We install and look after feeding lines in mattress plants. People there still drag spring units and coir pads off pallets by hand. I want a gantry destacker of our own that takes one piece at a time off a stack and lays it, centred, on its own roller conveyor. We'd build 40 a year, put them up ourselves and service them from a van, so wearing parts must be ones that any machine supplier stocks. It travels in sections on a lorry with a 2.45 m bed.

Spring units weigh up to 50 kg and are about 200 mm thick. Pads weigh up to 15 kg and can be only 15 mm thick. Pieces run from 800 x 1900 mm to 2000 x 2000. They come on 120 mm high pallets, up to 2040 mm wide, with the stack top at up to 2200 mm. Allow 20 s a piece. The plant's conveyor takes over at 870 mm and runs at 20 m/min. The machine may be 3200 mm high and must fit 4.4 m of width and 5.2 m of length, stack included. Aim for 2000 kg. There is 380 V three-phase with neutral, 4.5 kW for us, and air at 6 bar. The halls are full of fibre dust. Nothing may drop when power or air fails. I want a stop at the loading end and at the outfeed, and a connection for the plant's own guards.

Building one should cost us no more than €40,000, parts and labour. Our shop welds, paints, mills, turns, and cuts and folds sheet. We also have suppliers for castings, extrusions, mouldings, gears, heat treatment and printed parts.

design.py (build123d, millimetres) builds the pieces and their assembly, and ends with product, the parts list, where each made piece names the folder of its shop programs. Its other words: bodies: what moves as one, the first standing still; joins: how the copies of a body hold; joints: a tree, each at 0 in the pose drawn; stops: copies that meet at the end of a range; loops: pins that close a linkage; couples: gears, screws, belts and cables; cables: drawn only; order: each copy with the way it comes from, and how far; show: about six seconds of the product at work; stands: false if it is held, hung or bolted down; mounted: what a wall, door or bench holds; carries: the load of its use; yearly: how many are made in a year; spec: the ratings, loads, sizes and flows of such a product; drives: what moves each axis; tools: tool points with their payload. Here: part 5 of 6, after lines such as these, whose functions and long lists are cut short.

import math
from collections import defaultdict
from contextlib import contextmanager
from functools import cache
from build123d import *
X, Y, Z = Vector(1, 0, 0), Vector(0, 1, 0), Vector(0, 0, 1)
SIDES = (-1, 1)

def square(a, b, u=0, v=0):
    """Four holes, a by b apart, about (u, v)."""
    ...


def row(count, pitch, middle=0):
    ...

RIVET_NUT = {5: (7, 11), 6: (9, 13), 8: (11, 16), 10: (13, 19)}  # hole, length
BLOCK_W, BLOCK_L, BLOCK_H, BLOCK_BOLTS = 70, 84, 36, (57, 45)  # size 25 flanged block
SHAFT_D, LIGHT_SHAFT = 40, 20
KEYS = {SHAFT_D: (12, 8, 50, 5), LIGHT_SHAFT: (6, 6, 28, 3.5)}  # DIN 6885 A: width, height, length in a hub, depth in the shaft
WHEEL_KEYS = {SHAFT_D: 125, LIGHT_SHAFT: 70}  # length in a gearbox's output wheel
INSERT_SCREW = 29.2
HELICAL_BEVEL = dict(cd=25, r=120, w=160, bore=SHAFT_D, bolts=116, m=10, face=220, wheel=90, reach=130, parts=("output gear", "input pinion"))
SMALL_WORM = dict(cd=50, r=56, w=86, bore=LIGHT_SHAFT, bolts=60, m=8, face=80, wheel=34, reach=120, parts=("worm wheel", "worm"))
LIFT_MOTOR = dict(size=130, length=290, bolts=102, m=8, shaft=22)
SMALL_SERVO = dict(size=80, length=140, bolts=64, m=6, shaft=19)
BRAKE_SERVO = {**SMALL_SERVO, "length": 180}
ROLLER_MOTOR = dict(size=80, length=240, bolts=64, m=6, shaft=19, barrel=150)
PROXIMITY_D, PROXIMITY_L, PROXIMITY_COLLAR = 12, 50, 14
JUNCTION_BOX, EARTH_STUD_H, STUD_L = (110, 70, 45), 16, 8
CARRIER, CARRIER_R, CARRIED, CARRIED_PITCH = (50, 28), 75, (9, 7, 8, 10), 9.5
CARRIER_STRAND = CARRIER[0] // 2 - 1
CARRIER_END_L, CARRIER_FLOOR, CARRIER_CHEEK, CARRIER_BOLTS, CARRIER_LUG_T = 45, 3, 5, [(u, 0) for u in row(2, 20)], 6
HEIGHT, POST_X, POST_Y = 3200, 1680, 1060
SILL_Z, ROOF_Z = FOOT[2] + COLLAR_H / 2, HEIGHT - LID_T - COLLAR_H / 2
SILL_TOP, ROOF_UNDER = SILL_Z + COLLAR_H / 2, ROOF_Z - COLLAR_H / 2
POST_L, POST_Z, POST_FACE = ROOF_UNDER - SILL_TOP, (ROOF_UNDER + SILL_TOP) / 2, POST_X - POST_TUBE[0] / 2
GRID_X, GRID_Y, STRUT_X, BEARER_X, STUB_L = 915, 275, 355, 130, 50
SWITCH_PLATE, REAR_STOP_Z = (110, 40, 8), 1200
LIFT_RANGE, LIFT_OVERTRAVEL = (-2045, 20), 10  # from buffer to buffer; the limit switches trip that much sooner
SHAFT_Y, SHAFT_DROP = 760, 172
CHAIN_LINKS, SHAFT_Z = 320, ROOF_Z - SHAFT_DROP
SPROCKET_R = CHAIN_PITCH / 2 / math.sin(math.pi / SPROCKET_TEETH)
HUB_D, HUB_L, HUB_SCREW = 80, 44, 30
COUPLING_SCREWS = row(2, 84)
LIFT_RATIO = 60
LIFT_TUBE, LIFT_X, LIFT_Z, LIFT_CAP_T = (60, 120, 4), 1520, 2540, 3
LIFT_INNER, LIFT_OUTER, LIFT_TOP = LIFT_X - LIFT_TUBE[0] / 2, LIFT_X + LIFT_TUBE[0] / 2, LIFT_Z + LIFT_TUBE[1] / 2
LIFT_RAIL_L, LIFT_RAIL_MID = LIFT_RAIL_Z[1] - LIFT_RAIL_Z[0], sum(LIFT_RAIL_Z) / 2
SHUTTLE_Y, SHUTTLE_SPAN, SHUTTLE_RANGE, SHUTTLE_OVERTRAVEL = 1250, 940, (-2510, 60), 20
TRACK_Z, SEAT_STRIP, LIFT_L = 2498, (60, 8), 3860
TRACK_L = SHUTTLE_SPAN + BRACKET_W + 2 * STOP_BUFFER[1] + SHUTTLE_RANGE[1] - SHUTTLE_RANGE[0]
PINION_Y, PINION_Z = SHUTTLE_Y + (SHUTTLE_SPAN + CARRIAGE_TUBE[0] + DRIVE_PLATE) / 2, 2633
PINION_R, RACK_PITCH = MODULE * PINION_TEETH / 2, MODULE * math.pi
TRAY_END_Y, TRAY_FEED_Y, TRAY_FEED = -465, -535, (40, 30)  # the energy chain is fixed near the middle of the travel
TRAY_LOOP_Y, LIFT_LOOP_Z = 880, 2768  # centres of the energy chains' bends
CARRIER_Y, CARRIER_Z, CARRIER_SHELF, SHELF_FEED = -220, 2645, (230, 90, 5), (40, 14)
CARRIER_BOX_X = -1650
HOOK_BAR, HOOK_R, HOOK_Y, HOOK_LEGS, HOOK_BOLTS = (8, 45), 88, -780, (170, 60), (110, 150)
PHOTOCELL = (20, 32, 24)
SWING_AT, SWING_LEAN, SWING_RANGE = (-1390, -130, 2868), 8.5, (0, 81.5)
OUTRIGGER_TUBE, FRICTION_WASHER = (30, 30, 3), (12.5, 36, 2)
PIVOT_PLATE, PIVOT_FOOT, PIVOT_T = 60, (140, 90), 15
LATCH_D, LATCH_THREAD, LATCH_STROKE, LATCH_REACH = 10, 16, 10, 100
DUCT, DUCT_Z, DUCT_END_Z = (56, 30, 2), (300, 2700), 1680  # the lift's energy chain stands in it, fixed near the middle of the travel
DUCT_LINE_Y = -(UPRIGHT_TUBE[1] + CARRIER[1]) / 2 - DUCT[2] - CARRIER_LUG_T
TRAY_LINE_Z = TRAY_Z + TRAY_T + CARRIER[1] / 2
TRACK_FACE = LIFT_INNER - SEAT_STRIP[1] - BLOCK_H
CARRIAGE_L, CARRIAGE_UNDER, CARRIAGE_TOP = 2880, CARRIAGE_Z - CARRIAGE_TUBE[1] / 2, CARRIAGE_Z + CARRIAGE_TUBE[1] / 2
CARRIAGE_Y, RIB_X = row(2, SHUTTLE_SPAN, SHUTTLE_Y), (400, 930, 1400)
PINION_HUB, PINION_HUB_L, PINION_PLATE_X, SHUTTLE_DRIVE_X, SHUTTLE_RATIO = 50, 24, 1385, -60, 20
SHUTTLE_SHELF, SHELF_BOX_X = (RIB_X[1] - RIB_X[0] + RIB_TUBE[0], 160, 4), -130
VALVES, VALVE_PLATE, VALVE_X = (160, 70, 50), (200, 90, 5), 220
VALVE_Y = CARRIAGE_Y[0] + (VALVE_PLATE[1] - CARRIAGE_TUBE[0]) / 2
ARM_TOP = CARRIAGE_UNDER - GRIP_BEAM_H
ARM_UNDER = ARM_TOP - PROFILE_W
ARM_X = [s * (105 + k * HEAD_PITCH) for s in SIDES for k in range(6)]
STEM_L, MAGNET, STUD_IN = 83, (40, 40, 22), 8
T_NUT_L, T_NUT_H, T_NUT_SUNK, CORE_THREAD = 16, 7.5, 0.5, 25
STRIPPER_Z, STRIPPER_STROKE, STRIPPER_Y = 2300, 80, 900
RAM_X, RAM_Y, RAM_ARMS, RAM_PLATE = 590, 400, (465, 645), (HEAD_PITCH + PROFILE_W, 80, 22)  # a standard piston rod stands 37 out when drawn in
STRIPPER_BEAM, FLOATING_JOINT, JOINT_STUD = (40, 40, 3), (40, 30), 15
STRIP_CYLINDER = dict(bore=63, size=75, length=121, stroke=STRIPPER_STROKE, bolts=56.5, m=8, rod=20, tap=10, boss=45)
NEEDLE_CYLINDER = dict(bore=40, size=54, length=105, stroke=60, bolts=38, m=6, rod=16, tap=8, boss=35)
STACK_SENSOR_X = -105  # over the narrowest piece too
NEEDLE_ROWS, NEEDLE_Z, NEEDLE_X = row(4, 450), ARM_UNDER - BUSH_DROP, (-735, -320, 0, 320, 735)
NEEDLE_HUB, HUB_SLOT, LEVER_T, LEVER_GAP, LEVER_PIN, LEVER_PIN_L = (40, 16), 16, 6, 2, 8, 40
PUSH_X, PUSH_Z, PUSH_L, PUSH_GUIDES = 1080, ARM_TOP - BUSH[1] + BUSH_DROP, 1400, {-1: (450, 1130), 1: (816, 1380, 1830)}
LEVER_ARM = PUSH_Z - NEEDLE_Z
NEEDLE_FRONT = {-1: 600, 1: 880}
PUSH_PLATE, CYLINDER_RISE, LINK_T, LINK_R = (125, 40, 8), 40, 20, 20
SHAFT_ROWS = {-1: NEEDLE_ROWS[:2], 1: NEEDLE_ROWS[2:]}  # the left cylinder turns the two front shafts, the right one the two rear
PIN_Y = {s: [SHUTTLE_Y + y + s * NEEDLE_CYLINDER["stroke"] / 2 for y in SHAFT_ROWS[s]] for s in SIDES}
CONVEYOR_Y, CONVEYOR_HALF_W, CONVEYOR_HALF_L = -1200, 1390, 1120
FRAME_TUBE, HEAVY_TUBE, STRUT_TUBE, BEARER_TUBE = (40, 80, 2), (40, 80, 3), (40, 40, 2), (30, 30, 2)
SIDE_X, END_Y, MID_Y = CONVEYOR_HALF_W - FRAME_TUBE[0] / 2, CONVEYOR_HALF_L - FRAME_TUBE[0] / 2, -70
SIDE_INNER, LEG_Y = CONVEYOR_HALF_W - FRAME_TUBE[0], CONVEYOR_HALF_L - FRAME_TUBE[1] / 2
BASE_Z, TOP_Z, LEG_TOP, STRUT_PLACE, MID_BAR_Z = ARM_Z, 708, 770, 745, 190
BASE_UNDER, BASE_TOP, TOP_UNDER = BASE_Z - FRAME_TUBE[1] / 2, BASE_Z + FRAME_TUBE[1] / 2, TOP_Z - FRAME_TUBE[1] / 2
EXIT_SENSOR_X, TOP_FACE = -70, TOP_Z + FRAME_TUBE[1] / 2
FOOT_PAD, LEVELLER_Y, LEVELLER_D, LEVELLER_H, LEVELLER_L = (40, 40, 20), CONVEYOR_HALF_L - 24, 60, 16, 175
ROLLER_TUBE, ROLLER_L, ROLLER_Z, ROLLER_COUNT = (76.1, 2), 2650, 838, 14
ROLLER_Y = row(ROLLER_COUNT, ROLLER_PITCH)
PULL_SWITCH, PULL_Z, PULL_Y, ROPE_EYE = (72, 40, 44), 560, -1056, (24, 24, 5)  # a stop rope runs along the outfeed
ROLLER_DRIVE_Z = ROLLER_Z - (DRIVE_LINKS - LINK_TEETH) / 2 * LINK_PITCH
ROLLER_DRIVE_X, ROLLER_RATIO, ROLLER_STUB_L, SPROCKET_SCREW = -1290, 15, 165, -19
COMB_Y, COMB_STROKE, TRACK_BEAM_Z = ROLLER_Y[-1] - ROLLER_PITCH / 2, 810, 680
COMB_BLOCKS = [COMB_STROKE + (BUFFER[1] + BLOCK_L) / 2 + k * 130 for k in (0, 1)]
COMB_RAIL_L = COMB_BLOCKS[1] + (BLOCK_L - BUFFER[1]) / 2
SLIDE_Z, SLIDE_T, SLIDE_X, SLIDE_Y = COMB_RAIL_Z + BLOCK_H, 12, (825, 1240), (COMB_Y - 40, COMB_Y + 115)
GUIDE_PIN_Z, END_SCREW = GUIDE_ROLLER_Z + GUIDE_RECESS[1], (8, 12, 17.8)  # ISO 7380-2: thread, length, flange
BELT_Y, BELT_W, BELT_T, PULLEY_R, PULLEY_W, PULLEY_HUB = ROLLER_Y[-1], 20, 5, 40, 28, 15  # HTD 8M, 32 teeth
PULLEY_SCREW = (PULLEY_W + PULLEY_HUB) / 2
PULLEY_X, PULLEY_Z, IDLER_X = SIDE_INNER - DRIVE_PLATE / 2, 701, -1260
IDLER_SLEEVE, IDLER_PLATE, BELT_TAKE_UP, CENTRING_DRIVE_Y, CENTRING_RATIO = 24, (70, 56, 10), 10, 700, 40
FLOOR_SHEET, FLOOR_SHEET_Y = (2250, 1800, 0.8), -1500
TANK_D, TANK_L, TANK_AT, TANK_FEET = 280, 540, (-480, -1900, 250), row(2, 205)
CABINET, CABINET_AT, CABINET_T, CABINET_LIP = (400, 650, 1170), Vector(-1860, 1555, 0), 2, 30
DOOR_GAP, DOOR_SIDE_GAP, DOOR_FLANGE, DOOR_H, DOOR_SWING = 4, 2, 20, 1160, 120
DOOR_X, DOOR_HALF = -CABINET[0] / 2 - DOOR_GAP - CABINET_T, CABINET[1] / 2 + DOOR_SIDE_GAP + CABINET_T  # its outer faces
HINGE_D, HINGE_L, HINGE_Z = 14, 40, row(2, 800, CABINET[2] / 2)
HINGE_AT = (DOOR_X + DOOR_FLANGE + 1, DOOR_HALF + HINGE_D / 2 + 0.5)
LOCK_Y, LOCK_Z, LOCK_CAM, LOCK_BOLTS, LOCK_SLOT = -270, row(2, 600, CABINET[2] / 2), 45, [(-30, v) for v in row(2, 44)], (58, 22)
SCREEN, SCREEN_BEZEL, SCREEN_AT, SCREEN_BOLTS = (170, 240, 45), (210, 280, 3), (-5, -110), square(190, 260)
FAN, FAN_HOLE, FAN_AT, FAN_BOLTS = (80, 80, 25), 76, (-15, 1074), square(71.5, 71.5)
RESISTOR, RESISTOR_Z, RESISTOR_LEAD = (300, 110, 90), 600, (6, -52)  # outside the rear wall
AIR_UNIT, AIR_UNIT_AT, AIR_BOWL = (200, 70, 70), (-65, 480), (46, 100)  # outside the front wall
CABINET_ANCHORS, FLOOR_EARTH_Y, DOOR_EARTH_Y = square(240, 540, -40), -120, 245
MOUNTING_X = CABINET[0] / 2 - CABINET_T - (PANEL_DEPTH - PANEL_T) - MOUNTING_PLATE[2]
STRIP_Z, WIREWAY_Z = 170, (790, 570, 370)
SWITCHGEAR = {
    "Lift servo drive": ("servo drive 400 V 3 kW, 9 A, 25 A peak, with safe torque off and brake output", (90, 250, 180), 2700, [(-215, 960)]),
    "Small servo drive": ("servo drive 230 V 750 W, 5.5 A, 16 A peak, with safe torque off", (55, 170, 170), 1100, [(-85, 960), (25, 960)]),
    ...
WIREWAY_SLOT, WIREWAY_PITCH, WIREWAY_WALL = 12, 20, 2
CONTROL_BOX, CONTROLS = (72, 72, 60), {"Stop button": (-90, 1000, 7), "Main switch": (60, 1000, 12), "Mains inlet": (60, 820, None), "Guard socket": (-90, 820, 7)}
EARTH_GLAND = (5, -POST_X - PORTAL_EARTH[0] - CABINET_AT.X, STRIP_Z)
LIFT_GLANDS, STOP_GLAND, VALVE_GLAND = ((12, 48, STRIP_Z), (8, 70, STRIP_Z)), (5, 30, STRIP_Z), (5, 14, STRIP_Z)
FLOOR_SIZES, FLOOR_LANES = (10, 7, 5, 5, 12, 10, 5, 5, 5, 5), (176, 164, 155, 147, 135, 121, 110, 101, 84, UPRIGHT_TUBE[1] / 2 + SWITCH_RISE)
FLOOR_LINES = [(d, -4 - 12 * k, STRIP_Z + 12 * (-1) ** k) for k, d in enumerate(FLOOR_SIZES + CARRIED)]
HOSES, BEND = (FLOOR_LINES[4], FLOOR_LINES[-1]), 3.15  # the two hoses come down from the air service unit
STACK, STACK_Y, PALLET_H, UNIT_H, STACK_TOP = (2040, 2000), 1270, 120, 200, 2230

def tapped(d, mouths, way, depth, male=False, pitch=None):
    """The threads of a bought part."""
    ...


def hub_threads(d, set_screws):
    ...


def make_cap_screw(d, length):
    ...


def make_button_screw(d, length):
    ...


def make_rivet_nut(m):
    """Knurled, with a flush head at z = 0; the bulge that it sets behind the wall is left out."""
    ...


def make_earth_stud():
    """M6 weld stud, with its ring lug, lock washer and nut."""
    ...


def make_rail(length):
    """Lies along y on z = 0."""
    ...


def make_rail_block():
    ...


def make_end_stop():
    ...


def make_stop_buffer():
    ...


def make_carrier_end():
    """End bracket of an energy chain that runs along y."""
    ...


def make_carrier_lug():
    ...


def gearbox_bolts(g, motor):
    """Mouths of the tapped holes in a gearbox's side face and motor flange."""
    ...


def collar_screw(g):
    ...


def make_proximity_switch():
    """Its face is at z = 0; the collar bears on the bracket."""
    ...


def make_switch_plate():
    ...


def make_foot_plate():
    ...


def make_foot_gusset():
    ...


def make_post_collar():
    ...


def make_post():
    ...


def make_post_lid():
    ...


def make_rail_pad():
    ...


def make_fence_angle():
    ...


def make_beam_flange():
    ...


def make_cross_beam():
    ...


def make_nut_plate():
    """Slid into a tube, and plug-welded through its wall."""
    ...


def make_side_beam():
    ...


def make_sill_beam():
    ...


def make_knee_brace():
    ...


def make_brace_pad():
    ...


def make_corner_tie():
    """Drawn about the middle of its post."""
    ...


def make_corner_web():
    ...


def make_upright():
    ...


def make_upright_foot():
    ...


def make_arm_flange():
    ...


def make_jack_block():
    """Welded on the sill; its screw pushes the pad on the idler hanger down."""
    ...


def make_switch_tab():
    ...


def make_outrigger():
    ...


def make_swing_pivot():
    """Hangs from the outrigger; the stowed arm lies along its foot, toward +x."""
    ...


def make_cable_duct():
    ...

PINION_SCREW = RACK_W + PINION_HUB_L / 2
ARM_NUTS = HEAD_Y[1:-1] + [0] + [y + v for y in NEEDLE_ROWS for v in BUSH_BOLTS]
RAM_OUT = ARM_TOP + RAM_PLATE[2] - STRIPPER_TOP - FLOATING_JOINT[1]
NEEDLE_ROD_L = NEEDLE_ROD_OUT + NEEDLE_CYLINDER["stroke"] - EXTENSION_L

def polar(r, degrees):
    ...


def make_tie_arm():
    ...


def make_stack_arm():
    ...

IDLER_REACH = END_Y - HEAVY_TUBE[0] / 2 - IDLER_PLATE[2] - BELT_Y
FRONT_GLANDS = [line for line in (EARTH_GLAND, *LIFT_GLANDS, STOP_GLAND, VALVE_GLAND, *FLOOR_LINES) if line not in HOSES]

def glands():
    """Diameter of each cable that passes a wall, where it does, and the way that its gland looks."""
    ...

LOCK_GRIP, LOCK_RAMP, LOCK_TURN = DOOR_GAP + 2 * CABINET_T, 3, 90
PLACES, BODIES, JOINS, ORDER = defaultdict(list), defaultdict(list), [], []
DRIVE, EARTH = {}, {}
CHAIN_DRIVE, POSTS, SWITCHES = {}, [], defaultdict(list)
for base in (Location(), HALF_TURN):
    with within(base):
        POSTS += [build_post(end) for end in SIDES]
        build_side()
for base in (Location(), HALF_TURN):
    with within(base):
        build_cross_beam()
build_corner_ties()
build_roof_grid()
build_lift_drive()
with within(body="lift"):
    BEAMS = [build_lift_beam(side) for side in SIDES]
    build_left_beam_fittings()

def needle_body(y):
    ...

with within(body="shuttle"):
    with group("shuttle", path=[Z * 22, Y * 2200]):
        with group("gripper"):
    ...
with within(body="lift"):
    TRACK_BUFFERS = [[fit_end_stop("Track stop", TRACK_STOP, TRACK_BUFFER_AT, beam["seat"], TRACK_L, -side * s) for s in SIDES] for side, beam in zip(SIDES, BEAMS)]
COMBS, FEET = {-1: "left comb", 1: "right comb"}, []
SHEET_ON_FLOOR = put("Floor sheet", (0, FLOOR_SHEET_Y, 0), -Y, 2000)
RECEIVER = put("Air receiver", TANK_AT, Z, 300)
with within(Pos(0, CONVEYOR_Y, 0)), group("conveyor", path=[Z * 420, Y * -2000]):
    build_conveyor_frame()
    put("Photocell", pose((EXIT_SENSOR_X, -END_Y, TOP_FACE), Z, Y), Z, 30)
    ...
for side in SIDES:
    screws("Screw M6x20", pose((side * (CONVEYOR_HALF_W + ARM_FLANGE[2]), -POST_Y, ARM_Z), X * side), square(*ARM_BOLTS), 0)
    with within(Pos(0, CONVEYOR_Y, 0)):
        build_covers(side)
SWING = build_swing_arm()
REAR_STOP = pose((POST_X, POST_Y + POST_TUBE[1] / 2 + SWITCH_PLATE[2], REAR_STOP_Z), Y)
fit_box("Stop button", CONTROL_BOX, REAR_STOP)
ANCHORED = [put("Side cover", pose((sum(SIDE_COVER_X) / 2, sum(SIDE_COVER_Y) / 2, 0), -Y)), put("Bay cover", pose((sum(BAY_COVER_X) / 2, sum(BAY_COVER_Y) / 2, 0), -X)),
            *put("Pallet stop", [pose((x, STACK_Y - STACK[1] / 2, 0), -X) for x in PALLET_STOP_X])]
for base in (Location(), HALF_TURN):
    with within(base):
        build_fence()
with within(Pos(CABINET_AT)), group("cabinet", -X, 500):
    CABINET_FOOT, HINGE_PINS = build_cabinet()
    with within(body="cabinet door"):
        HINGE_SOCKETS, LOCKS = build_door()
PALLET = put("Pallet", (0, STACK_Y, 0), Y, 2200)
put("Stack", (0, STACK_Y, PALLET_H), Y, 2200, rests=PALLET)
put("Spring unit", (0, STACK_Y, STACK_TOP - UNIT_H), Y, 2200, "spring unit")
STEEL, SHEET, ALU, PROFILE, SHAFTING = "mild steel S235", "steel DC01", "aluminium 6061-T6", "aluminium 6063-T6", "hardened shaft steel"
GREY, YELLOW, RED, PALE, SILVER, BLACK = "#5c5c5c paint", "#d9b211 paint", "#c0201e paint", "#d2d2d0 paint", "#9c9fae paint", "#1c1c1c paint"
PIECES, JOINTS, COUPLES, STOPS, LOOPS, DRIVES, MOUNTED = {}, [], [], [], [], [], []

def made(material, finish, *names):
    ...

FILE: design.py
def bought(what, finish, grams, threads=None, material="steel"):
    """grams: the weight of each piece of the unit, by name."""
    for name, weight in grams.items():
        PIECES[name] = {"bought": what, "finish": finish, "material": material, "grams": weight, **({"threads": threads} if threads else {})}
        threads = None


def bought_gearmotor(name, g, motor, gearbox_type, motor_type, grams):
    side, flange = gearbox_bolts(g, motor)
    threads = (tapped(g["m"], side, Z, 18) + tapped(motor["m"], flange, -X, 12), hub_threads(g["bore"], [collar_screw(g)]), None, None, None)
    for part, weight, tapping in zip(("gearbox", *g["parts"], "motor stator", "motor rotor"), grams, threads):
        bought(*((motor_type, BLACK) if "motor" in part else (gearbox_type, SILVER)), {f"{name} {part}": weight}, tapping)


def hinge(name, on, at, axis, **more):
    JOINTS.append({"name": name, "type": "hinge", "on": on, "moves": name, "at": list(at), "axis": list(axis), **more})


def slide(name, on, at, axis, span, **more):
    JOINTS.append({"name": name, "type": "slide", "on": on, "moves": name, "at": list(at), "axis": list(axis), "range": list(span), **more})


def couple(follows, drive, between, **how):
    COUPLES.append({"follows": follows, "drive": drive, "between": list(between), **how})


def geared(rotor, on, output, ratio):
    hinge(rotor, on, DRIVE[rotor]["at"], DRIVE[rotor]["axis"])
    couple(rotor, output, DRIVE[rotor]["gears"], ratio=ratio, unit=True)


for fastener in PLACES:
    kind, _, size = fastener.rpartition(" ")
    if kind in (standards := {"Screw": "ISO4762", "Button screw": "ISO7380", "Set screw": "ISO4026", "Hex screw": "ISO4017", "Nut": "ISO4032"}):
        PIECES[fastener] = {"bought": f"{standards[kind]} {size}", "finish": "zinc steel"}
made(STEEL, GREY, "Bearing plate", "Drive plate", "Switch plate", "Carrier lug")
made(STEEL, SILVER, "End stop", "Track stop")
bought("size 25 profile rail guide", "steel", {"Rail block": 590}, tapped(8, [(u, v, BLOCK_H) for u, v in square(*BLOCK_BOLTS)], -Z, 14))
bought("polyurethane end buffer 40 x 30 x 24", "#c4c6d2 plastic", {"End buffer": 35}, material="TPU")
bought("polyurethane buffer 20 x 15 on a steel plate with M6 stud", "black rubber", {"Stop buffer": 12}, tapped(6, [(0, 0, 0)], -Z, STUD_L, male=True), "TPU")
for piece, length in (("Lift carrier end", 1400), ("Shuttle carrier end", 1650)):
    bought(f"energy chain 40 x 20 inside, R {CARRIER_R}, {length} long, with end brackets and strain relief", "#c4c6d2 plastic", {piece: 20}, material="PA6-GF30")
bought("end bracket for energy chain 40 x 20", "#c4c6d2 plastic", {"Tray end": 20}, material="PA6-GF30")
bought("flange bearing unit UCF204", "#b4b7c6 paint", {"Flange unit insert": 160, "Flange unit": 460}, hub_threads(LIGHT_SHAFT, [INSERT_SCREW]))
for d, (wide, high, long, _) in KEYS.items():
    for length in (long, WHEEL_KEYS[d]):
        bought(f"parallel key DIN 6885 A {wide} x {high} x {length}, C45", "steel", {f"Key {wide}x{length}": round(wide * high * length / 132)})
for m, (hole, length) in RIVET_NUT.items():
    bought(f"knurled steel rivet nut M{m}, flush head", "zinc steel", {f"Rivet nut M{m}": round((hole**2 - m**2) * length / 160, 1)}, tapped(m, [(0, 0, 0)], -Z, length))
bought("earth stud M6 with ring lug, lock washer and nut", "steel", {"Earth stud": 8})
bought("inductive proximity switch M12, 24 V, range 6 on all metals, with plug", "nickel", {"Proximity switch": 30},
       tapped(12, [(0, 0, 0)], Z, PROXIMITY_COLLAR, male=True, pitch=1))
bought("junction box with earth terminal, plug sockets and air bulkheads, IP65", "#8a8a8a plastic", {"Junction box": 300}, material="PC")

made(STEEL, GREY, "Foot plate", "Foot gusset", "Post collar", "Post", "Post lid", "Rail pad", "Fence angle", "Beam flange", "Cross beam", "Side beam",
     "Knee brace", "Brace pad", "Corner tie", "Corner web", "Upright", "Upright foot", "Grid rail", "Grid bar", "Grid strut", "Grid stub", "Grid gusset",
     "Reducer bearer", "Reducer roof", "Reducer plate", "Gearbox plate", "Hanger plate", "Idler hanger", "Left lift beam", "Lift beam cap", "Seat strip", "Cable tray",
     "Short seat strip", "Tray stand", "Shelf stand", "Carrier shelf", "Outrigger", "Swing pivot", "Switch tab", "Switch cam", "Nut plate", "Jack pad")
made(STEEL, YELLOW, "Sill beam", "Jack block", "Guide plate", "Fence rail", "Fence stile", "Fence mullion")
made(STEEL, SILVER, "Right lift beam", "Arm flange")
made(STEEL, PALE, "Chain foot", "Chain bracket", "Chain comb", "Chain keeper", "Front flag", "Rear flag")
made(STEEL, BLACK, "Cable duct", "Sensor hook")
made(ALU, "aluminium", "Bearing housing", "Bearing block", "Guide spacer")
made("stainless steel 304", "stainless steel", "Guide shim")
made("aluminium 6061-T4", SILVER, "Swing arm")
made(SHAFTING, "chrome", "Half shaft", "Line shaft", "Idler shaft")
PIECES["Right beam cap"] = {**PIECES["Lift beam cap"], "finish": SILVER}
PIECES["Pivot bolt"] = {"bought": "ISO4762 M12x45", "finish": "zinc steel"}  # set to 9 kN: 26 to 35 N m of friction against the arm's 23
bought("size 25 profile rail guide", "steel", {"Lift rail": 3.2 * LIFT_RAIL_L, "Shuttle rail": 3.2 * TRACK_L})
bought("jaw coupling 105 x 140, spider 64 Shore D, 655 N m, peak 1310 N m, bores 40 H7 with keyway", "#b0b0ae paint", {"Coupling": 5000}, hub_threads(SHAFT_D, COUPLING_SCREWS))
bought("sprocket 12A, 33 hardened teeth, bore 40 H7 with keyway", "blackened steel", {"Lift sprocket": 3300}, hub_threads(SHAFT_D, [-HUB_SCREW]))
bought("roller chain 12A-1, 320 links, 31 kN", "blackened steel", {"Lift chain": 9200})
bought("self-aligning ball bearing 2208-2RS, 40 x 80 x 23", "blackened steel", {"Lift bearing outer ring": 310, "Lift bearing inner ring": 190})
bought("double-row deep groove ball bearing 4208-2RS, 40 x 80 x 23", "blackened steel", {"Idler bearing outer ring": 310, "Idler bearing inner ring": 190})
bought("spiral bevel T gearbox 1:1, shafts 40", "#12389c paint", {"Bevel gearbox": 20000, "Bevel output": 6000, "Bevel input": 4000}, material="cast iron")
bought_gearmotor("Lift", HELICAL_BEVEL, LIFT_MOTOR, "helical-bevel gearbox 60:1, 1200 N m",
                 "servo motor 400 V 3 kW, 14.3 N m, 2000 rpm, with 24 V spring brake of 20 N m and absolute encoder", (36000, 7200, 700, 11000, 4000))
bought("rack and pinion set, module 2", "steel", {"Rack": 10500})
bought("welded steel wire mesh 50 x 50 x 3.5", YELLOW, {"Fence mesh": 12000}, material=STEEL)
bought("friction washer 12.5 x 36 x 2", "black plastic", {"Friction washer": 4}, material="phenolic laminate")
bought("conical spring washer DIN 6796 12", "blackened steel", {"Spring washer": 12})
bought("cam latch bolt 10, spring-loaded, M16 x 1.5, with pull ring", "zinc steel", {"Stow latch": 70, "Latch bolt": 50},
       tapped(LATCH_THREAD, [(0, 0, 0)], -Z, PIVOT_T, male=True, pitch=1.5))
bought("distance photocell 24 V with plug and M6 stud", "#c4c6d2 plastic", {"Photocell": 30}, tapped(6, [(0, 0, 0)], -Z, STUD_L, male=True), "PC")

slide("lift", "frame", (POST_FACE, -POST_Y, LIFT_Z), Z, LIFT_RANGE)
STOPS += [{"joint": "lift", "at": end, "between": [BEAMS[1]["spacers"][0], buffer]} for end, buffer in zip(LIFT_RANGE, POSTS[0][1])]
MOUNTED += [foot for foot, _ in POSTS]
hinge("line shaft", "frame", (0, 0, SHAFT_Z), Y)
for end, s in zip(("front", "rear"), SIDES):
    hinge(f"{end} shaft", "frame", (0, s * SHAFT_Y, SHAFT_Z), X * s)
    for corner in CHAIN_DRIVE[end]["corners"]:
        hinge(corner["idler"], "frame", corner["at"], X * s)
        couple(corner["idler"], f"{end} shaft", (corner["wheel"], corner["sprocket"]), belt=corner["chain"])
leader = CHAIN_DRIVE["front"]["corners"][0]
couple("front shaft", "lift", (leader["sprocket"], BEAMS[1]["combs"][0]), belt=leader["chain"], ratio=math.degrees(1 / SPROCKET_R))
couple("line shaft", "front shaft", reversed(CHAIN_DRIVE["front"]["gears"]), ratio=1, unit=True)
couple("rear shaft", "line shaft", CHAIN_DRIVE["rear"]["gears"], ratio=1, unit=True)
geared("lift rotor", "frame", "line shaft", LIFT_RATIO)
slide("stow latch", "frame", SWING["latch_at"], Y, (0, LATCH_STROKE), holds_by=SWING["latch"])
STOPS += [{"joint": "stow latch", "at": end, "between": SWING["latch"]} for end in (0, LATCH_STROKE)]
hinge("swing arm", "frame", SWING_AT, -Y, range=list(SWING_RANGE), holds_by=SWING["grip"], after={"stow latch": LATCH_STROKE})
STOPS.append({"joint": "swing arm", "at": SWING_RANGE[1], "between": SWING["stop"]})
# 14.3 N m x 60 x 0.95, and 0.94 for T gearboxes and chains, on sprockets of 100 radius, against 5600 N of weight and load;
# the servo drive limits the peak to what the gearbox bears
DRIVES.append({"joint": "lift", "by": DRIVE["lift rotor"]["by"], "rated": 7600, "peak": 11000, "speed": 345, "brake": True})

made(STEEL, GREY, "Carriage beam", "Carriage rib", "Carriage pad", "Shuttle shelf", "Valve plate", "Tow arm", "Switch arm")
made(STEEL, "#8c8c8a paint", "Carriage bracket", "Bracket web", "Striker", "Cylinder foot", "Cylinder mount")
made(SHAFTING, "chrome", "Pinion shaft", "Needle shaft", "Push bar", "Rod extension")
made(PROFILE, "aluminium", "Gripper beam", "Gripper arm", "Gripper end bar", "Magnet stem", "Stripper bar", "Stripper end bar")
made(STEEL, SILVER, "Stripper beam")
made(ALU, "aluminium", "Ram plate", "Push plate", "Push link", "Needle disc", "Bush block")
made("stainless steel 304", "stainless steel", "Needle hub", "Needle lever")
made("stainless steel 420", "stainless steel", "Needle")
bought("self-lubricating plain bush 20 x 23 x 20", "bronze", {"Plain bush": 14}, material="sintered bronze")
bought("floating joint M10 for a piston rod", "zinc steel", {"Floating joint": 220},
       tapped(10, [(0, 0, JOINT_STUD)], -Z, JOINT_STUD, male=True) + tapped(10, [(0, 0, -FLOATING_JOINT[1])], Z, JOINT_STUD + 3))
PIECES["Lever pin"] = {"bought": f"ISO2338 {LEVER_PIN}x{LEVER_PIN_L}"}
bought("rack and pinion set, module 2", "steel", {"Pinion": 1200}, hub_threads(LIGHT_SHAFT, [PINION_SCREW]))
bought_gearmotor("Shuttle", SMALL_WORM, BRAKE_SERVO, "worm gearbox size 50, 20:1",
                 "servo motor 230 V 750 W, 2.39 N m, 3000 rpm, with 24 V spring brake of 3.2 N m and absolute encoder", (2200, 900, 400, 2700, 800))
bought("valve manifold, three 5/2 double-solenoid valves 24 V, with throttles, silencers and a regulator for the stripper's return", BLACK, {"Valve manifold": 900}, material="aluminium")
bought("pot magnet 40 x 40 x 22 with M6 stud, 37 N on spring wire", "#b4b7c6 paint", {"Magnet": 230}, tapped(6, [(0, 0, STEM_L + STUD_IN)], -Z, 20, male=True))
bought("cast corner bracket for slot 8 profile, 35 x 28", "#b4b7c6 paint", {"Corner bracket": 25}, material="aluminium")
for piece, grams, holes in (("T-nut", 8, [0]), ("Arm nut bar", 1200, ARM_NUTS), ("End nut bar", 1250, ARM_X)):
    bought(f"slot 8 {piece.lower()} M6", "zinc steel", {piece: grams}, tapped(6, [(0, -T_NUT_SUNK, v) for v in holes], -Y, T_NUT_H))
for name, c, out, grams in (("Stripper", STRIP_CYLINDER, RAM_OUT, (1900, 600)), ("Needle", NEEDLE_CYLINDER, NEEDLE_ROD_L, (500, 220))):
    what = f"pneumatic cylinder ISO 15552, {c['bore']} x {c['stroke']}, standard rod with tapped end, with end switches"
    bought(what, "aluminium", {f"{name} cylinder": grams[0]}, tapped(c["m"], [(u, v, 0) for u, v in square(c["bolts"], c["bolts"])], Z, 16), "aluminium")
    bought(what, "chrome", {f"{name} rod": grams[1]}, tapped(c["tap"], [(0, 0, -out)], Z, CORE_THREAD))

slide("shuttle", "lift", (-TRACK_FACE, SHUTTLE_Y, TRACK_Z), Y, SHUTTLE_RANGE, after={"swing arm": SWING_RANGE[1]})
STOPS += [{"joint": "shuttle", "at": end, "between": [striker, buffer]} for end, striker, buffer in zip(SHUTTLE_RANGE, STRIKERS, TRACK_BUFFERS[1])]
hinge("pinion shaft", "shuttle", (0, PINION_Y, PINION_Z), -X)
couple("pinion shaft", "shuttle", (PINIONS[0], BEAMS[0]["rack"]), ratio=math.degrees(1 / PINION_R), unit=True)
geared("shuttle rotor", "shuttle", "pinion shaft", SHUTTLE_RATIO)
# 2.39 N m x 20 x 0.78 on pinions of 40 radius
DRIVES.append({"joint": "shuttle", "by": DRIVE["shuttle rotor"]["by"], "rated": 930, "peak": 2800, "speed": 628, "brake": True})
slide("stripper", "shuttle", (RAM_X, SHUTTLE_Y + RAM_Y, ARM_TOP), Z, (0, STRIPPER_STROKE))
STOPS += [{"joint": "stripper", "at": end, "between": STRIPPER_RAM} for end in (0, STRIPPER_STROKE)]
# Four bores of 63 at 6 bar push with 7480 N, 6730 N after seal friction, against 5330 N of the magnets; one cylinder is named for all four
DRIVES.append({"joint": "stripper", "by": STRIPPER_RAM, "rated": 6730, "peak": 7480, "speed": 200})
for name, s, ram in zip(("front", "rear"), SIDES, NEEDLE_RAMS):
    stroke = (0, NEEDLE_CYLINDER["stroke"])
    slide(f"{name} needle rod", "shuttle", (s * PUSH_X, NEEDLE_FRONT[s], ARM_TOP + CYLINDER_RISE), Y * -s, stroke)
    STOPS += [{"joint": f"{name} needle rod", "at": end, "between": ram} for end in stroke]
    for y, pin_y in zip(SHAFT_ROWS[s], PIN_Y[s]):
        hinge(needle_body(y), "shuttle", (0, SHUTTLE_Y + y, NEEDLE_Z), X * s)
        lever = Vector(0, pin_y - SHUTTLE_Y - y, LEVER_ARM).normalized()
        pin = (s * (PUSH_X - LIGHT_SHAFT / 2 - LEVER_GAP - LEVER_T / 2), pin_y, PUSH_Z)
        LOOPS.append({"between": [needle_body(y), f"{name} needle rod"], "type": "slot", "at": list(pin), "axis": list(X), "along": list(lever)})
    # A bore of 40 at 6 bar gives each of ten needles 40 N or more
    DRIVES.append({"joint": f"{name} needle rod", "by": ram, "rated": 630, "peak": 750, "speed": 200})

made(STEEL, GREY, "Base rail", "Base spine", "Base end", "Base bar", "Conveyor leg", "Top end", "Front top rail", "Rear top rail", "End strut", "Mid strut",
     "Track beam", "Deck runner", "Deck leg", "Deck bearer", "Foot pad", "Panel boss", "Roller drive plate", "Idler plate", "Comb seat", "Rope eye")
made(STEEL, PALE, "Panel rib")
made(STEEL, GREY, "Side cover", "Bay cover", "Pallet stop")
made("structural steel S355", GREY, "Side rail")
made(STEEL, SILVER, "Tie bar", "Tie arm", "Stack arm", "Belt block", "Belt hanger", "Belt clamp", "Guide pin")
made(STEEL, YELLOW, "Comb slide", "Comb post", "Comb bar", "Comb cap")
made(STEEL, "#c4c4c2 paint", "Roller tube")
made("free-cutting steel 11SMnPb30", "zinc steel", "Roller pin")
made(ALU, "aluminium", "Roller cup")
made(SHAFTING, "chrome", "Centring shaft", "Roller drive shaft")
made(SHEET, RED, "Left cover", "Right cover", "Left cover end", "Right cover end")
made(SHEET, PALE, "Left panel", "Right panel")
made(SHEET, "#a2a2a0 paint", "Deck")
made(SHEET, SILVER, "Floor sheet")
made("acetal (POM)", "#d9b211 plastic", "Guide roller")
PIECES["Roller bearing outer ring"] = PIECES["Roller bearing inner ring"] = {"bought": "BEARING 6204"}
bought("size 25 profile rail guide", "steel", {"Comb rail": 3.2 * COMB_RAIL_L})
bought("levelling foot M16 x 175, 60 base", "steel", {"Levelling foot": 500}, tapped(16, [(0, 0, LEVELLER_L)], -Z, 80, male=True))
bought("conveyor roller head for 76 tube, knurled, two 08B sprockets of 15 teeth", "blackened steel", {"Roller head": 750})
bought("ribbed roller sleeve for 76 tube, ribs 100", "#bcbcba plastic", {"Ribbed sleeve": 3000}, material="PVC")
bought("roller chain 08B-1", "blackened steel", {"Link chain": 350, "Drive chain": 620})
bought("sprocket 08B, 15 teeth, bore 20 H7 with keyway", "blackened steel", {"Motor sprocket": 330}, hub_threads(LIGHT_SHAFT, [SPROCKET_SCREW]))
bought("toothed belt HTD 8M, 20 wide, steel cord", "black rubber", {"Centring belt": 700}, material="TPU")
bought("pulley HTD 8M, 32 teeth, bore 20 H7 with keyway", "aluminium", {"Belt pulley": 450}, hub_threads(LIGHT_SHAFT, [PULLEY_SCREW]), "aluminium")
bought("idler pulley 80 on sealed ball bearings", "aluminium", {"Idler sleeve": 200, "Belt idler": 340}, tapped(10, [(0, 0, IDLER_REACH)], -Z, 25))
bought("clamp plate for toothed belt HTD 8M, 20 wide", "aluminium", {"Toothed plate": 100}, material="aluminium")
bought("flanged button screw ISO 7380-2 M8x12", "zinc steel", {"End screw": 9}, tapped(END_SCREW[0], [(0, 0, 0)], -Z, END_SCREW[1], male=True))
bought("spacer sleeve 14.3 x 18", "zinc steel", {"Roller spacer": 12})
bought("wear pad 14 x 60 x 85 with M6 stud", "#9c9fae plastic", {"Comb pad": 80}, tapped(6, [(0, 0, 0)], -Z, STUD_L, male=True), "HDPE")
bought("air receiver 28 l, 10 bar, on feet, G1/2, with safety valve and drain", "#9c9fae paint", {"Air receiver": 13000})
bought_gearmotor("Centring", SMALL_WORM, SMALL_SERVO, "worm gearbox size 50, 40:1", "servo motor 230 V 400 W, 1.27 N m, 3000 rpm and absolute encoder",
                 (2200, 900, 400, 1500, 500))
bought_gearmotor("Roller", SMALL_WORM, ROLLER_MOTOR, "worm gearbox size 50, 15:1", "three-phase motor 400 V 750 W, 5.1 N m, 1400 rpm, with thermistor", (2200, 900, 400, 7000, 2500))

# The receiver is anchored through the floor sheet. The levelling feet only stand on the floor, with the frame bolted to the posts
MOUNTED += [*FEET, SHEET_ON_FLOOR, RECEIVER]
hinge("centring shaft", "frame", (PULLEY_X, CONVEYOR_Y, PULLEY_Z), Y)
for e, (name, pulley, idler), belt in zip(SIDES, BELT_LOOPS, BELTS):
    hinge(name, "frame", (IDLER_X, CONVEYOR_Y + e * BELT_Y, PULLEY_Z), Y)
    couple(name, "centring shaft", (idler, pulley), belt=belt)
for s, name in COMBS.items():
    comb = COMB_PARTS[s]
    slide(name, "frame", (s * COMB_BLOCKS[0], CONVEYOR_Y + COMB_Y, SLIDE_Z), X * -s, (0, COMB_STROKE))
    STOPS += [{"joint": name, "at": end, "between": [block, buffer]} for end, block, buffer in zip((0, COMB_STROKE), reversed(comb["blocks"]), comb["buffers"])]
pulley, belt = BELT_LOOPS[0][1], BELTS[0]
BELT_R = 32 * 8 / math.tau
couple("centring shaft", "left comb", (pulley, COMB_PARTS[-1]["plates"][0]), belt=belt, ratio=math.degrees(1 / BELT_R))
couple("right comb", "centring shaft", (COMB_PARTS[1]["plates"][0], pulley), belt=belt, ratio=math.radians(BELT_R))
geared("centring rotor", "frame", "centring shaft", CENTRING_RATIO)
# 1.27 N m x 40 x 0.68 on pulleys of 41 radius; the servo stops on the piece at 200 N a comb
DRIVES.append({"joint": "left comb", "by": DRIVE["centring rotor"]["by"], "rated": 840, "peak": 2500, "speed": 320})
hinge("roller drive", "frame", (ROLLER_DRIVE_X, CONVEYOR_Y + ROLLER_Y[-1], ROLLER_DRIVE_Z), X)
for k, y in enumerate(ROLLER_Y):
    hinge(f"roller {k + 1}", "frame", (0, CONVEYOR_Y + y, ROLLER_Z), X)
couple(f"roller {ROLLER_COUNT}", "roller drive", (HEADS[-1], MOTOR_SPROCKET), belt=DRIVE_CHAIN)
for k in reversed(range(ROLLER_COUNT - 1)):
    couple(f"roller {k + 1}", f"roller {k + 2}", HEADS[k:k + 2], belt=LINKS[k])
geared("roller rotor", "frame", "roller drive", ROLLER_RATIO)
# 5.1 N m x 15 x 0.8; the ribs run 29 m/min at 50 Hz and 20 m/min at 34 Hz; the inverter stops a jam at 25 N m
DRIVES.append({"joint": "roller drive", "by": DRIVE["roller rotor"]["by"], "rated": 61, "peak": 90, "speed": 560})

made(SHEET, PALE, "Cabinet floor", "Cabinet shell", "Cabinet roof", "Cabinet lip", "Cabinet door")
made(ALU, "aluminium", "Mounting plate")
for piece, (what, _, grams, _) in SWITCHGEAR.items():
    bought(what, "#50545a plastic", {piece: grams}, material="PC V0")
bought("touch screen 10 inch, 24 V", "#262626 plastic", {"Touch screen": 1100}, material="PC")
bought("filter fan 80 x 80, 24 V 3 W, with guard", "#50545a plastic", {"Fan": 120}, tapped(4, [(u, v, 0) for u, v in FAN_BOLTS], Z, 12), "PBT-GF30")
bought("emergency stop button in a box, two channels", "#c0201e plastic", {"Stop button": 200}, material="PC")
bought("lockable main switch in a box, 4-pole 32 A", "#d9b211 plastic", {"Main switch": 300}, material="PC")
bought("mains inlet IEC 60309, 5-pole 400 V 16 A, with earth terminal", "#c0201e plastic", {"Mains inlet": 250}, material="PA6")
bought("socket for the line's guards in a box, two channels", "#50545a plastic", {"Guard socket": 200}, material="PC")
bought("rope pull emergency stop switch, two-sided, two channels", "#c0201e plastic", {"Pull switch": 300}, material="PA6-GF30")
bought("braking resistor 47 ohm 1000 W in a guard, with thermostat", "aluminium", {"Braking resistor": 2500}, material="aluminium")
bought("outlet filter 150 x 150, IP54", "#d2d2d0 plastic", {"Outlet filter": 200}, material="ABS V0")
bought("air service unit G1/2: coupling, lock-out valve, filter with regulator and gauge, 24 V dump valve, pressure switch", "aluminium", {"Air service unit": 2200}, material="aluminium")
for half, grams in (("pin", 80), ("socket", 50)):
    bought(f"{half} half of a weld-on lift-off hinge 14 x 84, with a stop at {DOOR_SWING} degrees", PALE, {f"Hinge {half}": grams})
bought("quarter-turn cabinet lock, 8 square, IP65", "chrome", {"Door lock": 150, "Lock cam": 45}, material="zinc")
bought("self-adhesive foam gasket 15 x 6", "black rubber", {"Door gasket": 50}, material="foam")
for d in {d for d, _, _ in glands()}:
    bought(f"push-in cable gland with cord grip, for {d} cable", "black rubber", {f"Cable gland {d}": 3}, material="rubber EPDM")
for piece, what, finish, material, grams in (("Pallet", "plastic pallet", "#d2d2d0 plastic", "HDPE", 60000), ("Stack", "stack of spring units", "#6a8199 plastic", "foam", 450000),
                                             ("Spring unit", "spring unit", "#d9b211 plastic", "foam", 50000)):
    PIECES[piece] = {"bought": what, "finish": finish, "material": material, "grams": grams, "prop": True}
# Post feet, cabinet, cable covers and pallet stops are anchored, but the anchors are not drawn; the pallet only stands on the floor
MOUNTED += [CABINET_FOOT, *ANCHORED, PALLET]
hinge("cabinet door", "frame", CABINET_AT + (*HINGE_AT, HINGE_Z[0]), -Z, range=[0, DOOR_SWING], holds_by="hand", lifts_off=True,
      after={f"door lock {k}": LOCK_TURN for k in (1, 2)})
STOPS += [{"joint": "cabinet door", "at": end, "between": [HINGE_SOCKETS[0], HINGE_PINS[0]]} for end in (0, DOOR_SWING)]
for k, (z, lock) in enumerate(zip(LOCK_Z, LOCKS), 1):
    hinge(f"door lock {k}", "cabinet door", CABINET_AT + (DOOR_X, LOCK_Y, z), -X, range=[0, LOCK_TURN], holds_by=lock)
    STOPS += [{"joint": f"door lock {k}", "at": end, "between": lock} for end in (0, LOCK_TURN)]
MAGNET_Z = ARM_UNDER - STEM_L - MAGNET[2]
PICK = MAGNET_Z - STACK_TOP
slide("spring unit", "shuttle", (0, STACK_Y, STACK_TOP), Z, (-300, PICK), loose=True)


def lay(d, *route, finish="black rubber"):
    """A cable through corner points, rounded to BEND diameters; a name sets the body of the points after it, and a number their radius."""
    corners, body, radius = [], "frame", 0
    for item in route:
        if isinstance(item, str):
            body = item
        elif isinstance(item, int):
            radius = item
        else:
            corners.append((body, Vector(item), radius or BEND * d))
    ways = [(b[1] - a[1]).normalized() for a, b in zip(corners, corners[1:])]
    through = [(*corners[0][:2], ways[0])]
    for (body, corner, radius), before, after in zip(corners[1:], ways, ways[1:]):
        reach = radius * math.tan(math.radians(before.get_angle(after)) / 2)
        for point, way in ((corner - before * reach, before), (corner + after * reach, after)):
            if (point - through[-1][1]).length > 0.02:
                through.append((body, point, way))
    through.append((*corners[-1][:2], ways[-1]))
    CABLES.append({"d": d, "finish": finish, "through": [[body, list(point), list(way)] for body, point, way in through]})


def beside(offset, *route):
    """The route of one line of a flat bundle, which starts offset from the bundle's middle."""
    points = [Vector(item) for item in route if not isinstance(item, (str, int))]
    ways = [(b - a).normalized() for a, b in zip(points, points[1:])]
    moved = [points[0] + offset]
    for corner, before, after in zip(points[1:], ways, ways[1:] + ways[-1:]):
        mitre = offset - before * (offset.dot(before + after) / before.dot(before + after))
        moved.append(corner + mitre)
        offset = mitre - after * mitre.dot(after)
    return [item if isinstance(item, (str, int)) else moved.pop(0) for item in route]


def loop_in(name, body="frame"):
    """A slow-down switch shares its limit switch's cable; returns the limit switch's plug."""
    limit, slow = SWITCHES[name]
    half = (slow["barrel"] - limit["barrel"]).normalized() * (PROXIMITY_D / 2)
    lay(5, body, limit["barrel"] + half, slow["barrel"] - half)
    return limit["plug"]


def from_strip(line):
    """From the terminal strip toward the line's gland in the cabinet's front wall."""
    _, x, z = line
    y = STATION_Y + STATION_PITCH * sum(other > x for _, other, _ in FRONT_GLANDS)
    return [CABINET_AT + (MOUNTING_X - SWITCHGEAR["Terminal strip"][1][2], y, z), CABINET_AT + (x, y, z)]


def to_floor(line, x, z):
    """From the cabinet down to the place (x, z) on the floor; a hose starts under the air service unit."""
    _, across, high = line
    start = from_strip(line)
    if line in HOSES:
        k, under = HOSES.index(line), AIR_UNIT_AT[1] - AIR_UNIT[1] / 2
        outlet, y = 30 * k - 30, -CABINET[1] / 2 - 20 - 35 * k
        start = [CABINET_AT + point for point in ((outlet, y, under), (outlet, y, 330), (across, y, 260 + 70 * k), (across, y, high))]
    return [*start, (CABINET_AT.X + across, 1100, high), (x, 900, z)]


def wire_cabinet():
    def inside(out, y, z):
        return CABINET_AT + (MOUNTING_X - out, y, z)

    def device(piece, k=0):
        _, size, _, places = SWITCHGEAR[piece]
        return (*places[k], size)

    def through_wireway(duct, lane, *ends):
        out, ports = 11 + 9 * lane, []
        for y, z, size in ends:
            ports.append((WIREWAY_PITCH * round(y / WIREWAY_PITCH), z + math.copysign(size[1] / 2, duct - z)))
        (y0, z0), (y1, z1) = ports
        lay(6, inside(out, y0, z0), *([inside(out, y0, duct), inside(out, y1, duct)] if y0 != y1 else []), inside(out, y1, z1))

    breaker, supply, plc, relay, strip = (device(piece) for piece in ("Circuit breaker", "Power supply", "PLC", "Safety relay", "Terminal strip"))
    first, second = device("Contactor"), device("Contactor", 1)
    drives = [device("Lift servo drive"), device("Small servo drive"), device("Small servo drive", 1), device("Inverter")]
    rows = ([(second, drive) for drive in drives] + [(breaker, supply)],
            [(breaker, first), (first, second), (supply, plc), (supply, relay), (relay, first)],
            [(plc, (plc[0], *strip[1:])), (relay, (relay[0], *strip[1:]))])
    for duct, links in zip(WIREWAY_Z, rows):
        for lane, ends in enumerate(links):
            through_wireway(duct, lane, *ends)
    strip_top = STRIP_Z + strip[2][1] / 2
    for (y, z, size), foot in zip(drives, (-225, -85, 25, 240)):
        aside = [inside(285, y, 800), inside(285, foot, 600)] if foot != y else []
        lay(10, inside(size[2], y, z), inside(285, y, z), *aside, inside(285, foot, 300), inside(20, foot, 300), inside(20, foot, strip_top))
    (y, z, size), (d, x), rear = drives[0], RESISTOR_LEAD, CABINET[1] / 2
    lay(d, inside(size[2], y + 35, z - 80), *[CABINET_AT + point for point in ((x, y + 35, z - 80), (x, y + 35, RESISTOR_Z), (x, rear, RESISTOR_Z))])
    d, x, z = VALVE_GLAND
    lay(d, *from_strip(VALVE_GLAND), *[CABINET_AT + (x, -rear - 30, high) for high in (z, AIR_UNIT_AT[1] - AIR_UNIT[1] / 2)])
    for piece, (y, z, size), lane in (("Stop button", relay, 260), ("Main switch", breaker, 242)):
        x, high, d = CONTROLS[piece]
        lay(d, CABINET_AT + (x, rear, high), CABINET_AT + (x, 260, high), CABINET_AT + (x, 260, 860), inside(lane, 260, z + 90), inside(lane, y, z), inside(size[2], y, z))
    lay(12, *[CABINET_AT + (CONTROLS[piece][0], rear + CONTROL_BOX[2] / 2, CONTROLS[piece][1] + s * CONTROL_BOX[1] / 2) for piece, s in (("Mains inlet", 1), ("Main switch", -1))])
    (x, high, d), (y, z, size) = CONTROLS["Guard socket"], relay
    lay(d, *[CABINET_AT + point for point in ((x, rear, high), (x, 290, high), (x, 290, z - 40), (x, y, z - 40))], inside(size[2], y, z - 40))
    lay(5, inside(20, FLOOR_EARTH_Y, STRIP_Z - strip[2][1] / 2), EARTH["cabinet"], finish=GREEN_YELLOW)
    sag = [inside(out, DOOR_EARTH_Y, z) for out, z in ((80, STRIP_Z), (130, 50), (250, 50), (300, STRIP_Z))]
    lay(5, inside(strip[2][2], DOOR_EARTH_Y, STRIP_Z), *sag[:3], "cabinet door", sag[3], EARTH["door"], finish=GREEN_YELLOW)
    y, z, size = plc
    lay(7, CABINET_AT + (SCREEN_AT[0] - 60, y + 30, CABINET[2] - SCREEN[2]), CABINET_AT + (SCREEN_AT[0] - 60, y + 30, z), inside(size[2], y + 30, z))
    fan = CABINET_AT + (FAN_AT[0], 15 - CABINET[1] / 2, FAN_AT[1] - FAN[1] / 2)
    lay(4, fan, (fan.X, fan.Y, 260), inside(80, -250, 260), inside(20, -250, 260), inside(20, -250, strip_top))

def wire_portal():
    """Their ties are left out."""
    stud = EARTH["portal"]
    lay(EARTH_GLAND[0], *from_strip(EARTH_GLAND), (stud.X, stud.Y, STRIP_Z), stud, finish=GREEN_YELLOW)
    stowed, high, z = SWITCHES["stowed"][0]["plug"], SWITCHES["high"][0]["barrel"], ROOF_UNDER - OUTRIGGER_TUBE[1] - 10
    y = stowed.Y + 27
    lay(5, stowed, (stowed.X, y, stowed.Z), (stowed.X, y, z), (high.X, y, z), (high.X, high.Y, z), high + Z * (PROXIMITY_D / 2))
    for k, (line, plug) in enumerate(zip(LIFT_GLANDS, DRIVE["lift rotor"]["plugs"])):
        post_x, post_y, rail_x, bar_y, z = -POST_X - 10 - 25 * k, POST_Y + 80 + 18 * k, -GRID_X - 30 + 20 * k, GRID_Y - 15 + 25 * k, ROOF_UNDER - 7
        lay(line[0], *from_strip(line), (CABINET_AT.X + line[1], post_y, STRIP_Z), (post_x, post_y, STRIP_Z), (post_x, post_y, z), (rail_x, post_y, z), (rail_x, bar_y, z),
            (plug.X, bar_y, z), (plug.X, bar_y, plug.Z), plug)
    (d, x, z), y, up = STOP_GLAND, REAR_STOP.position.Y + 3, 40 - POST_X
    lay(d, *from_strip(STOP_GLAND), (CABINET_AT.X + x, y, z), (up, y, z), (up, y, ROOF_Z), (POST_X, y, ROOF_Z), (POST_X, y, REAR_STOP_Z + CONTROL_BOX[1] / 2))


def wire_lift():
    """Four lines go from the cabinet through both energy chains. Each chain's links are drawn as two strands round them."""
    box, half, r = Vector(CARRIER_BOX_X, CARRIER_Y, CARRIER_Z), CARRIER_END_L / 2, CARRIER_R
    up, down, top, floor, gap = DUCT_LINE_Y, DUCT_LINE_Y - 2 * r, LIFT_LOOP_Z + r, 6.5, -POST_X - 46
    lift_loop = [(-POST_X, up, DUCT_END_Z + half), "lift", r, (-POST_X, up, top), (-POST_X, down, top), 0]
    low, high, turn, tow = TRAY_LINE_Z, TRAY_LINE_Z + 2 * r, TRAY_LOOP_Y + r, CARRIAGE_Y[0]
    tray_loop = [(-LIFT_X, TRAY_END_Y + half, low), "shuttle", r, (-LIFT_X, turn, low), (-LIFT_X, turn, high), 0]
    for offset in row(2, CARRIER_STRAND):
        lay(CARRIER_STRAND, *beside(X * offset, *lift_loop, (-POST_X, down, CARRIER_Z + CARRIER_SHELF[2] + 2 * half)), finish="black plastic")
        lay(CARRIER_STRAND, *beside(X * offset, "lift", *tray_loop, (-LIFT_X, tow + half, high)), finish="black plastic")
    lines, front = FLOOR_LINES[-len(CARRIED):], box + (20, -JUNCTION_BOX[1] / 2, -JUNCTION_BOX[2] / 2)
    lane = CABINET_AT.X + sum(x for _, x, _ in lines) / len(lines)
    for line, offset in zip(lines, row(len(CARRIED), -CARRIED_PITCH)):
        _, *rest = beside(X * offset, (lane, 900, floor), (lane, -160, floor), (gap, -160, floor), (gap, up, floor), (gap, up, 150), (-POST_X, up, DUCT_Z[0] - 30),
                          *lift_loop, (-POST_X, down, box.Z))
        lay(line[0], *to_floor(line, lane + offset, floor), *rest)
        lay(line[0], *beside(X * offset, "lift", front, front - Y * 45, (-LIFT_X, -440, front.Z), (-LIFT_X, TRAY_FEED_Y, front.Z), (-LIFT_X, TRAY_FEED_Y, low), *tray_loop,
                             (-LIFT_X, tow - 80, high), (-LIFT_X, tow - 80, 2775), (-1430, tow - 80, 2775), (-1430, tow + 50, 2775), (-1430, tow + 50, HUB.Z),
                             (HUB.X, tow + 50, HUB.Z), HUB - Y * (JUNCTION_BOX[1] / 2)))
    stud = EARTH["lift"]
    lay(4, "lift", (box.X + JUNCTION_BOX[0] / 2, stud.Y, stud.Z - 18), stud - Z * 18, stud, finish=GREEN_YELLOW)
    start, x, middle = front - X * 50, -LIFT_X - 12, LIFT_Z - LIFT_TUBE[1] / 2 - HOOK_BAR[0] / 2 - HOOK_R
    curve = [(x, HOOK_Y + u, middle + v) for u, v in (polar(HOOK_R - 8, angle) for angle in range(90, 271, 30))]
    lay(5, "lift", start, (start.X, -560, start.Z), (-LIFT_OUTER - 4, -600, LIFT_Z), (-LIFT_OUTER - 4, -700, curve[0][2]), *curve, (x, HOOK_Y + HOOK_LEGS[1] - 15 - PHOTOCELL[0] / 2, curve[-1][2]))


def wire_floor():
    """Side by side along the floor and under the sill, to the conveyor and the lift's limit switches."""
    def to_plug(plug, out):
        def route(y, z):
            foot = plug + out
            return [(foot.X, y, z), (foot.X, foot.Y, z), foot, plug]
        return route

    def to_receiver(y, z):
        port = Vector(TANK_AT) + Y * (TANK_D / 2 + 20)
        return to_plug(port, Y * 90)(y, z)

    def along_spine(side, y, z, x, front):
        spine, high, rear = side * (FRAME_TUBE[0] / 2 + 4), BASE_TOP - 5, CONVEYOR_Y + END_Y - 40
        return [(spine, y, z), (spine, rear, z), (spine, rear, high), (spine, front, high), (x, front, high)]

    def to_exit_sensor(y, z):
        cell, x = Vector(EXIT_SENSOR_X - PHOTOCELL[1] / 2, CONVEYOR_Y - END_Y - 6, TOP_FACE + 4), -STRUT_PLACE - 10
        return [*along_spine(-1, y, z, x, cell.Y + 33), (x, cell.Y + 33, cell.Z), (x, cell.Y, cell.Z), cell]

    def to_pull_switch(y, z):
        return [*along_spine(1, y, z, STRUT_PLACE, rope_y), (STRUT_PLACE, rope_y, PULL_Z - PULL_SWITCH[1] / 2)]

    def to_low_switch(y, z):
        plug = loop_in("low")
        return [(plug.X - 36, y, z), (plug.X - 36, y, 150), (plug.X - 36, plug.Y, 220), plug - X * 36, plug]

    def to_high_switch(y, z):
        plug = loop_in("high")
        return [(-POST_X - 46, y, z), (-POST_X - 46, y, 150), (-POST_X - 10, y, 220), (-POST_X - 10, y, plug.Z), plug]

    rope_y, to_earth = CONVEYOR_Y + PULL_Y, to_plug(EARTH["conveyor"], Y * 30)
    power, encoder = DRIVE["centring rotor"]["plugs"]
    mains, thermistor = DRIVE["roller rotor"]["plugs"]
    routes = (to_plug(power, Y * 120), to_plug(encoder, Y * 120), to_pull_switch, to_exit_sensor, to_receiver, to_plug(mains, X * 80), to_plug(thermistor, X * 50),
              to_earth, to_low_switch, to_high_switch)
    for line, y, route in zip(FLOOR_LINES, FLOOR_LANES, routes):
        lane, z = CABINET_AT.X + line[1], line[0] / 2 + FLOOR_SHEET[2] + 0.5
        lay(line[0], *to_floor(line, lane, z), (lane, y, z), *route(y, z), finish=GREEN_YELLOW if route is to_earth else "black rubber")
    for s in SIDES:
        lay(4, (STRUT_PLACE + s * PULL_SWITCH[0] / 2, rope_y, PULL_Z), (s * (SIDE_INNER - ROPE_EYE[0]), rope_y, PULL_Z), finish="#c0201e plastic")


def wire_shuttle():
    half = Vector(JUNCTION_BOX) / 2
    for k, (d, plug) in enumerate(zip((9, 7), DRIVE["shuttle rotor"]["plugs"])):
        start, y, x = HUB + (30 * k - 15, half.Y, -8), CARRIAGE_Y[1] + 5 - 20 * k, plug.X + 60 + 20 * k
        lay(d, "shuttle", start, (start.X, y, start.Z), (x, y, start.Z), (x, plug.Y, start.Z), (x, plug.Y, plug.Z), plug)
    for d, v in ((6, -10), (10, 10)):
        start, x = HUB + (half.X, v, half.Z - 5), VALVE_X - 55 + v
        lay(d, "shuttle", start, (x, start.Y, start.Z), (x, VALVE_Y + VALVES[1] / 2, start.Z))
    left, right, low = loop_in("front", "shuttle"), loop_in("rear", "shuttle"), CARRIAGE_TOP + 10
    lay(5, "shuttle", left, (-RIB_X[2], left.Y, left.Z), (-RIB_X[2], left.Y, low), (-RIB_X[2], HUB.Y - 22, low), (HUB.X - half.X, HUB.Y - 22, low))
    lay(5, "shuttle", right, (RIB_X[2], right.Y, right.Z), (RIB_X[2], HUB.Y - 100, right.Z), (HUB.X + 35, HUB.Y - 100, right.Z), (HUB.X + 35, HUB.Y - half.Y, right.Z))
    stud, cell, low = EARTH["shuttle"], Vector(STACK_SENSOR_X - PHOTOCELL[0] / 2, SHUTTLE_Y, ARM_UNDER - PHOTOCELL[2] / 2), HUB.Z - 4.5
    lay(4, "shuttle", (HUB.X - half.X, stud.Y, stud.Z + 18), stud + Z * 18, stud, finish=GREEN_YELLOW)
    x, y = cell.X - 45, SHUTTLE_Y - 120
    lay(5, "shuttle", cell, (x, cell.Y, cell.Z), (x, y, cell.Z), (x, y, low), (HUB.X + 35, y, low), (HUB.X + 35, HUB.Y - half.Y, low))


def pipe_shuttle():
    """Hoses from the valves to both ends of each cylinder; each rear stripper cylinder is fed from the one before it."""
    c, cap, front, rear = NEEDLE_CYLINDER, STRIP_CYLINDER["size"] / 2, *row(2, 2 * RAM_Y, SHUTTLE_Y)
    high, low, top = CARRIAGE_TOP + 12, ARM_TOP + RAM_PLATE[2] + 16, CARRIAGE_TOP + 40
    upper = ARM_TOP + RAM_PLATE[2] + STRIP_CYLINDER["length"] + STRIPPER_STROKE - 7  # at the stripper cylinders' rear caps
    over = upper + 16  # over the stripper cylinders
    for s in SIDES:
        end, ram, x = VALVE_X + s * VALVES[0] / 2, s * (RAM_X - cap), VALVE_X + s * 20
        lay(8, "shuttle", (end, front - 20, high), (end + s * 40, front - 20, high), (end + s * 140, front - 20, upper), (ram, front - 20, upper))
        lay(8, "shuttle", (x, VALVE_Y + VALVES[1] / 2, high + 10), (x, front + 20, high + 10), (x, front + 20, low), (ram, front + 20, low))
        lay(8, "shuttle", (s * RAM_X, front + cap, low), (s * RAM_X, rear - cap, low))
        # The upper hose rises over the lines that cross the shuttle
        bridge = [(front + cap, 0), (front + cap + 40, 0), (front + cap + 140, 10), (rear - cap - 140, 10), (rear - cap - 40, 0), (rear - cap, 0)]
        lay(8, "shuttle", *[(s * RAM_X, v, upper + rise) for v, rise in bridge])
        for aside, along in zip((0, 15), (14, c["length"] + c["stroke"] - 14)[::s]):
            port, y = Vector(s * (PUSH_X + aside), NEEDLE_FRONT[s] + along, ARM_TOP + CYLINDER_RISE + c["size"] / 2), VALVE_Y + 7.5 + s * (7.5 - aside)
            lay(8, "shuttle", (end, y, top), (end + s * 40, y, top), (end + s * 140, y, over), (port.X, y, over), (port.X, port.Y, over), port)


# Cable ways
CABLES, GREEN_YELLOW, STATION_Y, STATION_PITCH = [], "#7fae2a plastic", -250, 25
HUB = Vector(SHELF_BOX_X - (RIB_X[0] + RIB_X[1]) / 2, SHUTTLE_Y, CARRIAGE_TOP + SHUTTLE_SHELF[2] + JUNCTION_BOX[2] / 2)
wire_cabinet()
wire_portal()
wire_lift()
wire_floor()
wire_shuttle()
pipe_shuttle()


def copies(piece, shape):
    return [place * shape for place in PLACES[piece]]


if __name__ == "__main__":
    assembly = Compound(children=[
        *copies("Foot plate", make_foot_plate()),  # Foot plate
        *copies("Post collar", make_post_collar()),  # Post collar
        *copies("Foot gusset", make_foot_gusset()),  # Foot gusset
        *copies("Post", make_post()),  # Post
        *copies("Post lid", make_post_lid()),  # Post lid
        *copies("Fence angle", make_fence_angle()),  # Fence angle
        *copies("Rail pad", make_rail_pad()),  # Rail pad
        *copies("Rivet nut M8", make_rivet_nut(8)),  # Rivet nut M8
        *copies("Rivet nut M6", make_rivet_nut(6)),  # Rivet nut M6
        *copies("Tie arm", make_tie_arm()),  # Tie arm
        *copies("Arm flange", make_arm_flange()),  # Arm flange
        *copies("Screw M6x20", make_cap_screw(6, 20)),  # Screw M6x20
        *copies("Lift rail", make_rail(LIFT_RAIL_L)),  # Lift rail
        *copies("Rail block", make_rail_block()),  # Rail block
        *copies("End stop", make_end_stop()),  # End stop
        *copies("Stop buffer", make_stop_buffer()),  # Stop buffer
        *copies("Screw M8x55", make_cap_screw(8, 55)),  # Screw M8x55
        *copies("Switch plate", make_switch_plate()),  # Switch plate
        *copies("Stack arm", make_stack_arm()),  # Stack arm
        *copies("Sill beam", make_sill_beam()),  # Sill beam
        *copies("Nut plate", make_nut_plate()),  # Nut plate
        *copies("Beam flange", make_beam_flange()),  # Beam flange
        *copies("Jack block", make_jack_block()),  # Jack block
        *copies("Screw M10x20", make_cap_screw(10, 20)),  # Screw M10x20
        *copies("Side beam", make_side_beam()),  # Side beam
        *copies("Upright", make_upright()),  # Upright
        *copies("Upright foot", make_upright_foot()),  # Upright foot
        *copies("Screw M8x20", make_cap_screw(8, 20)),  # Screw M8x20
        *copies("Earth stud", make_earth_stud()),  # Earth stud
        *copies("Outrigger", make_outrigger()),  # Outrigger
        *copies("Swing pivot", make_swing_pivot()),  # Swing pivot
        *copies("Switch tab", make_switch_tab()),  # Switch tab
        *copies("Proximity switch", make_proximity_switch()),  # Proximity switch
        *copies("Cable duct", make_cable_duct()),  # Cable duct
        *copies("Carrier lug", make_carrier_lug()),  # Carrier lug
        *copies("Lift carrier end", make_carrier_end()),  # Lift carrier end
        *copies("Button screw M5x8", make_button_screw(5, 8)),  # Button screw M5x8
        *copies("Cross beam", make_cross_beam()),  # Cross beam
        *copies("Knee brace", make_knee_brace()),  # Knee brace
        *copies("Brace pad", make_brace_pad()),  # Brace pad
        *copies("Rivet nut M10", make_rivet_nut(10)),  # Rivet nut M10
        *copies("Corner tie", make_corner_tie()),  # Corner tie
        *copies("Corner web", make_corner_web()),  # Corner web
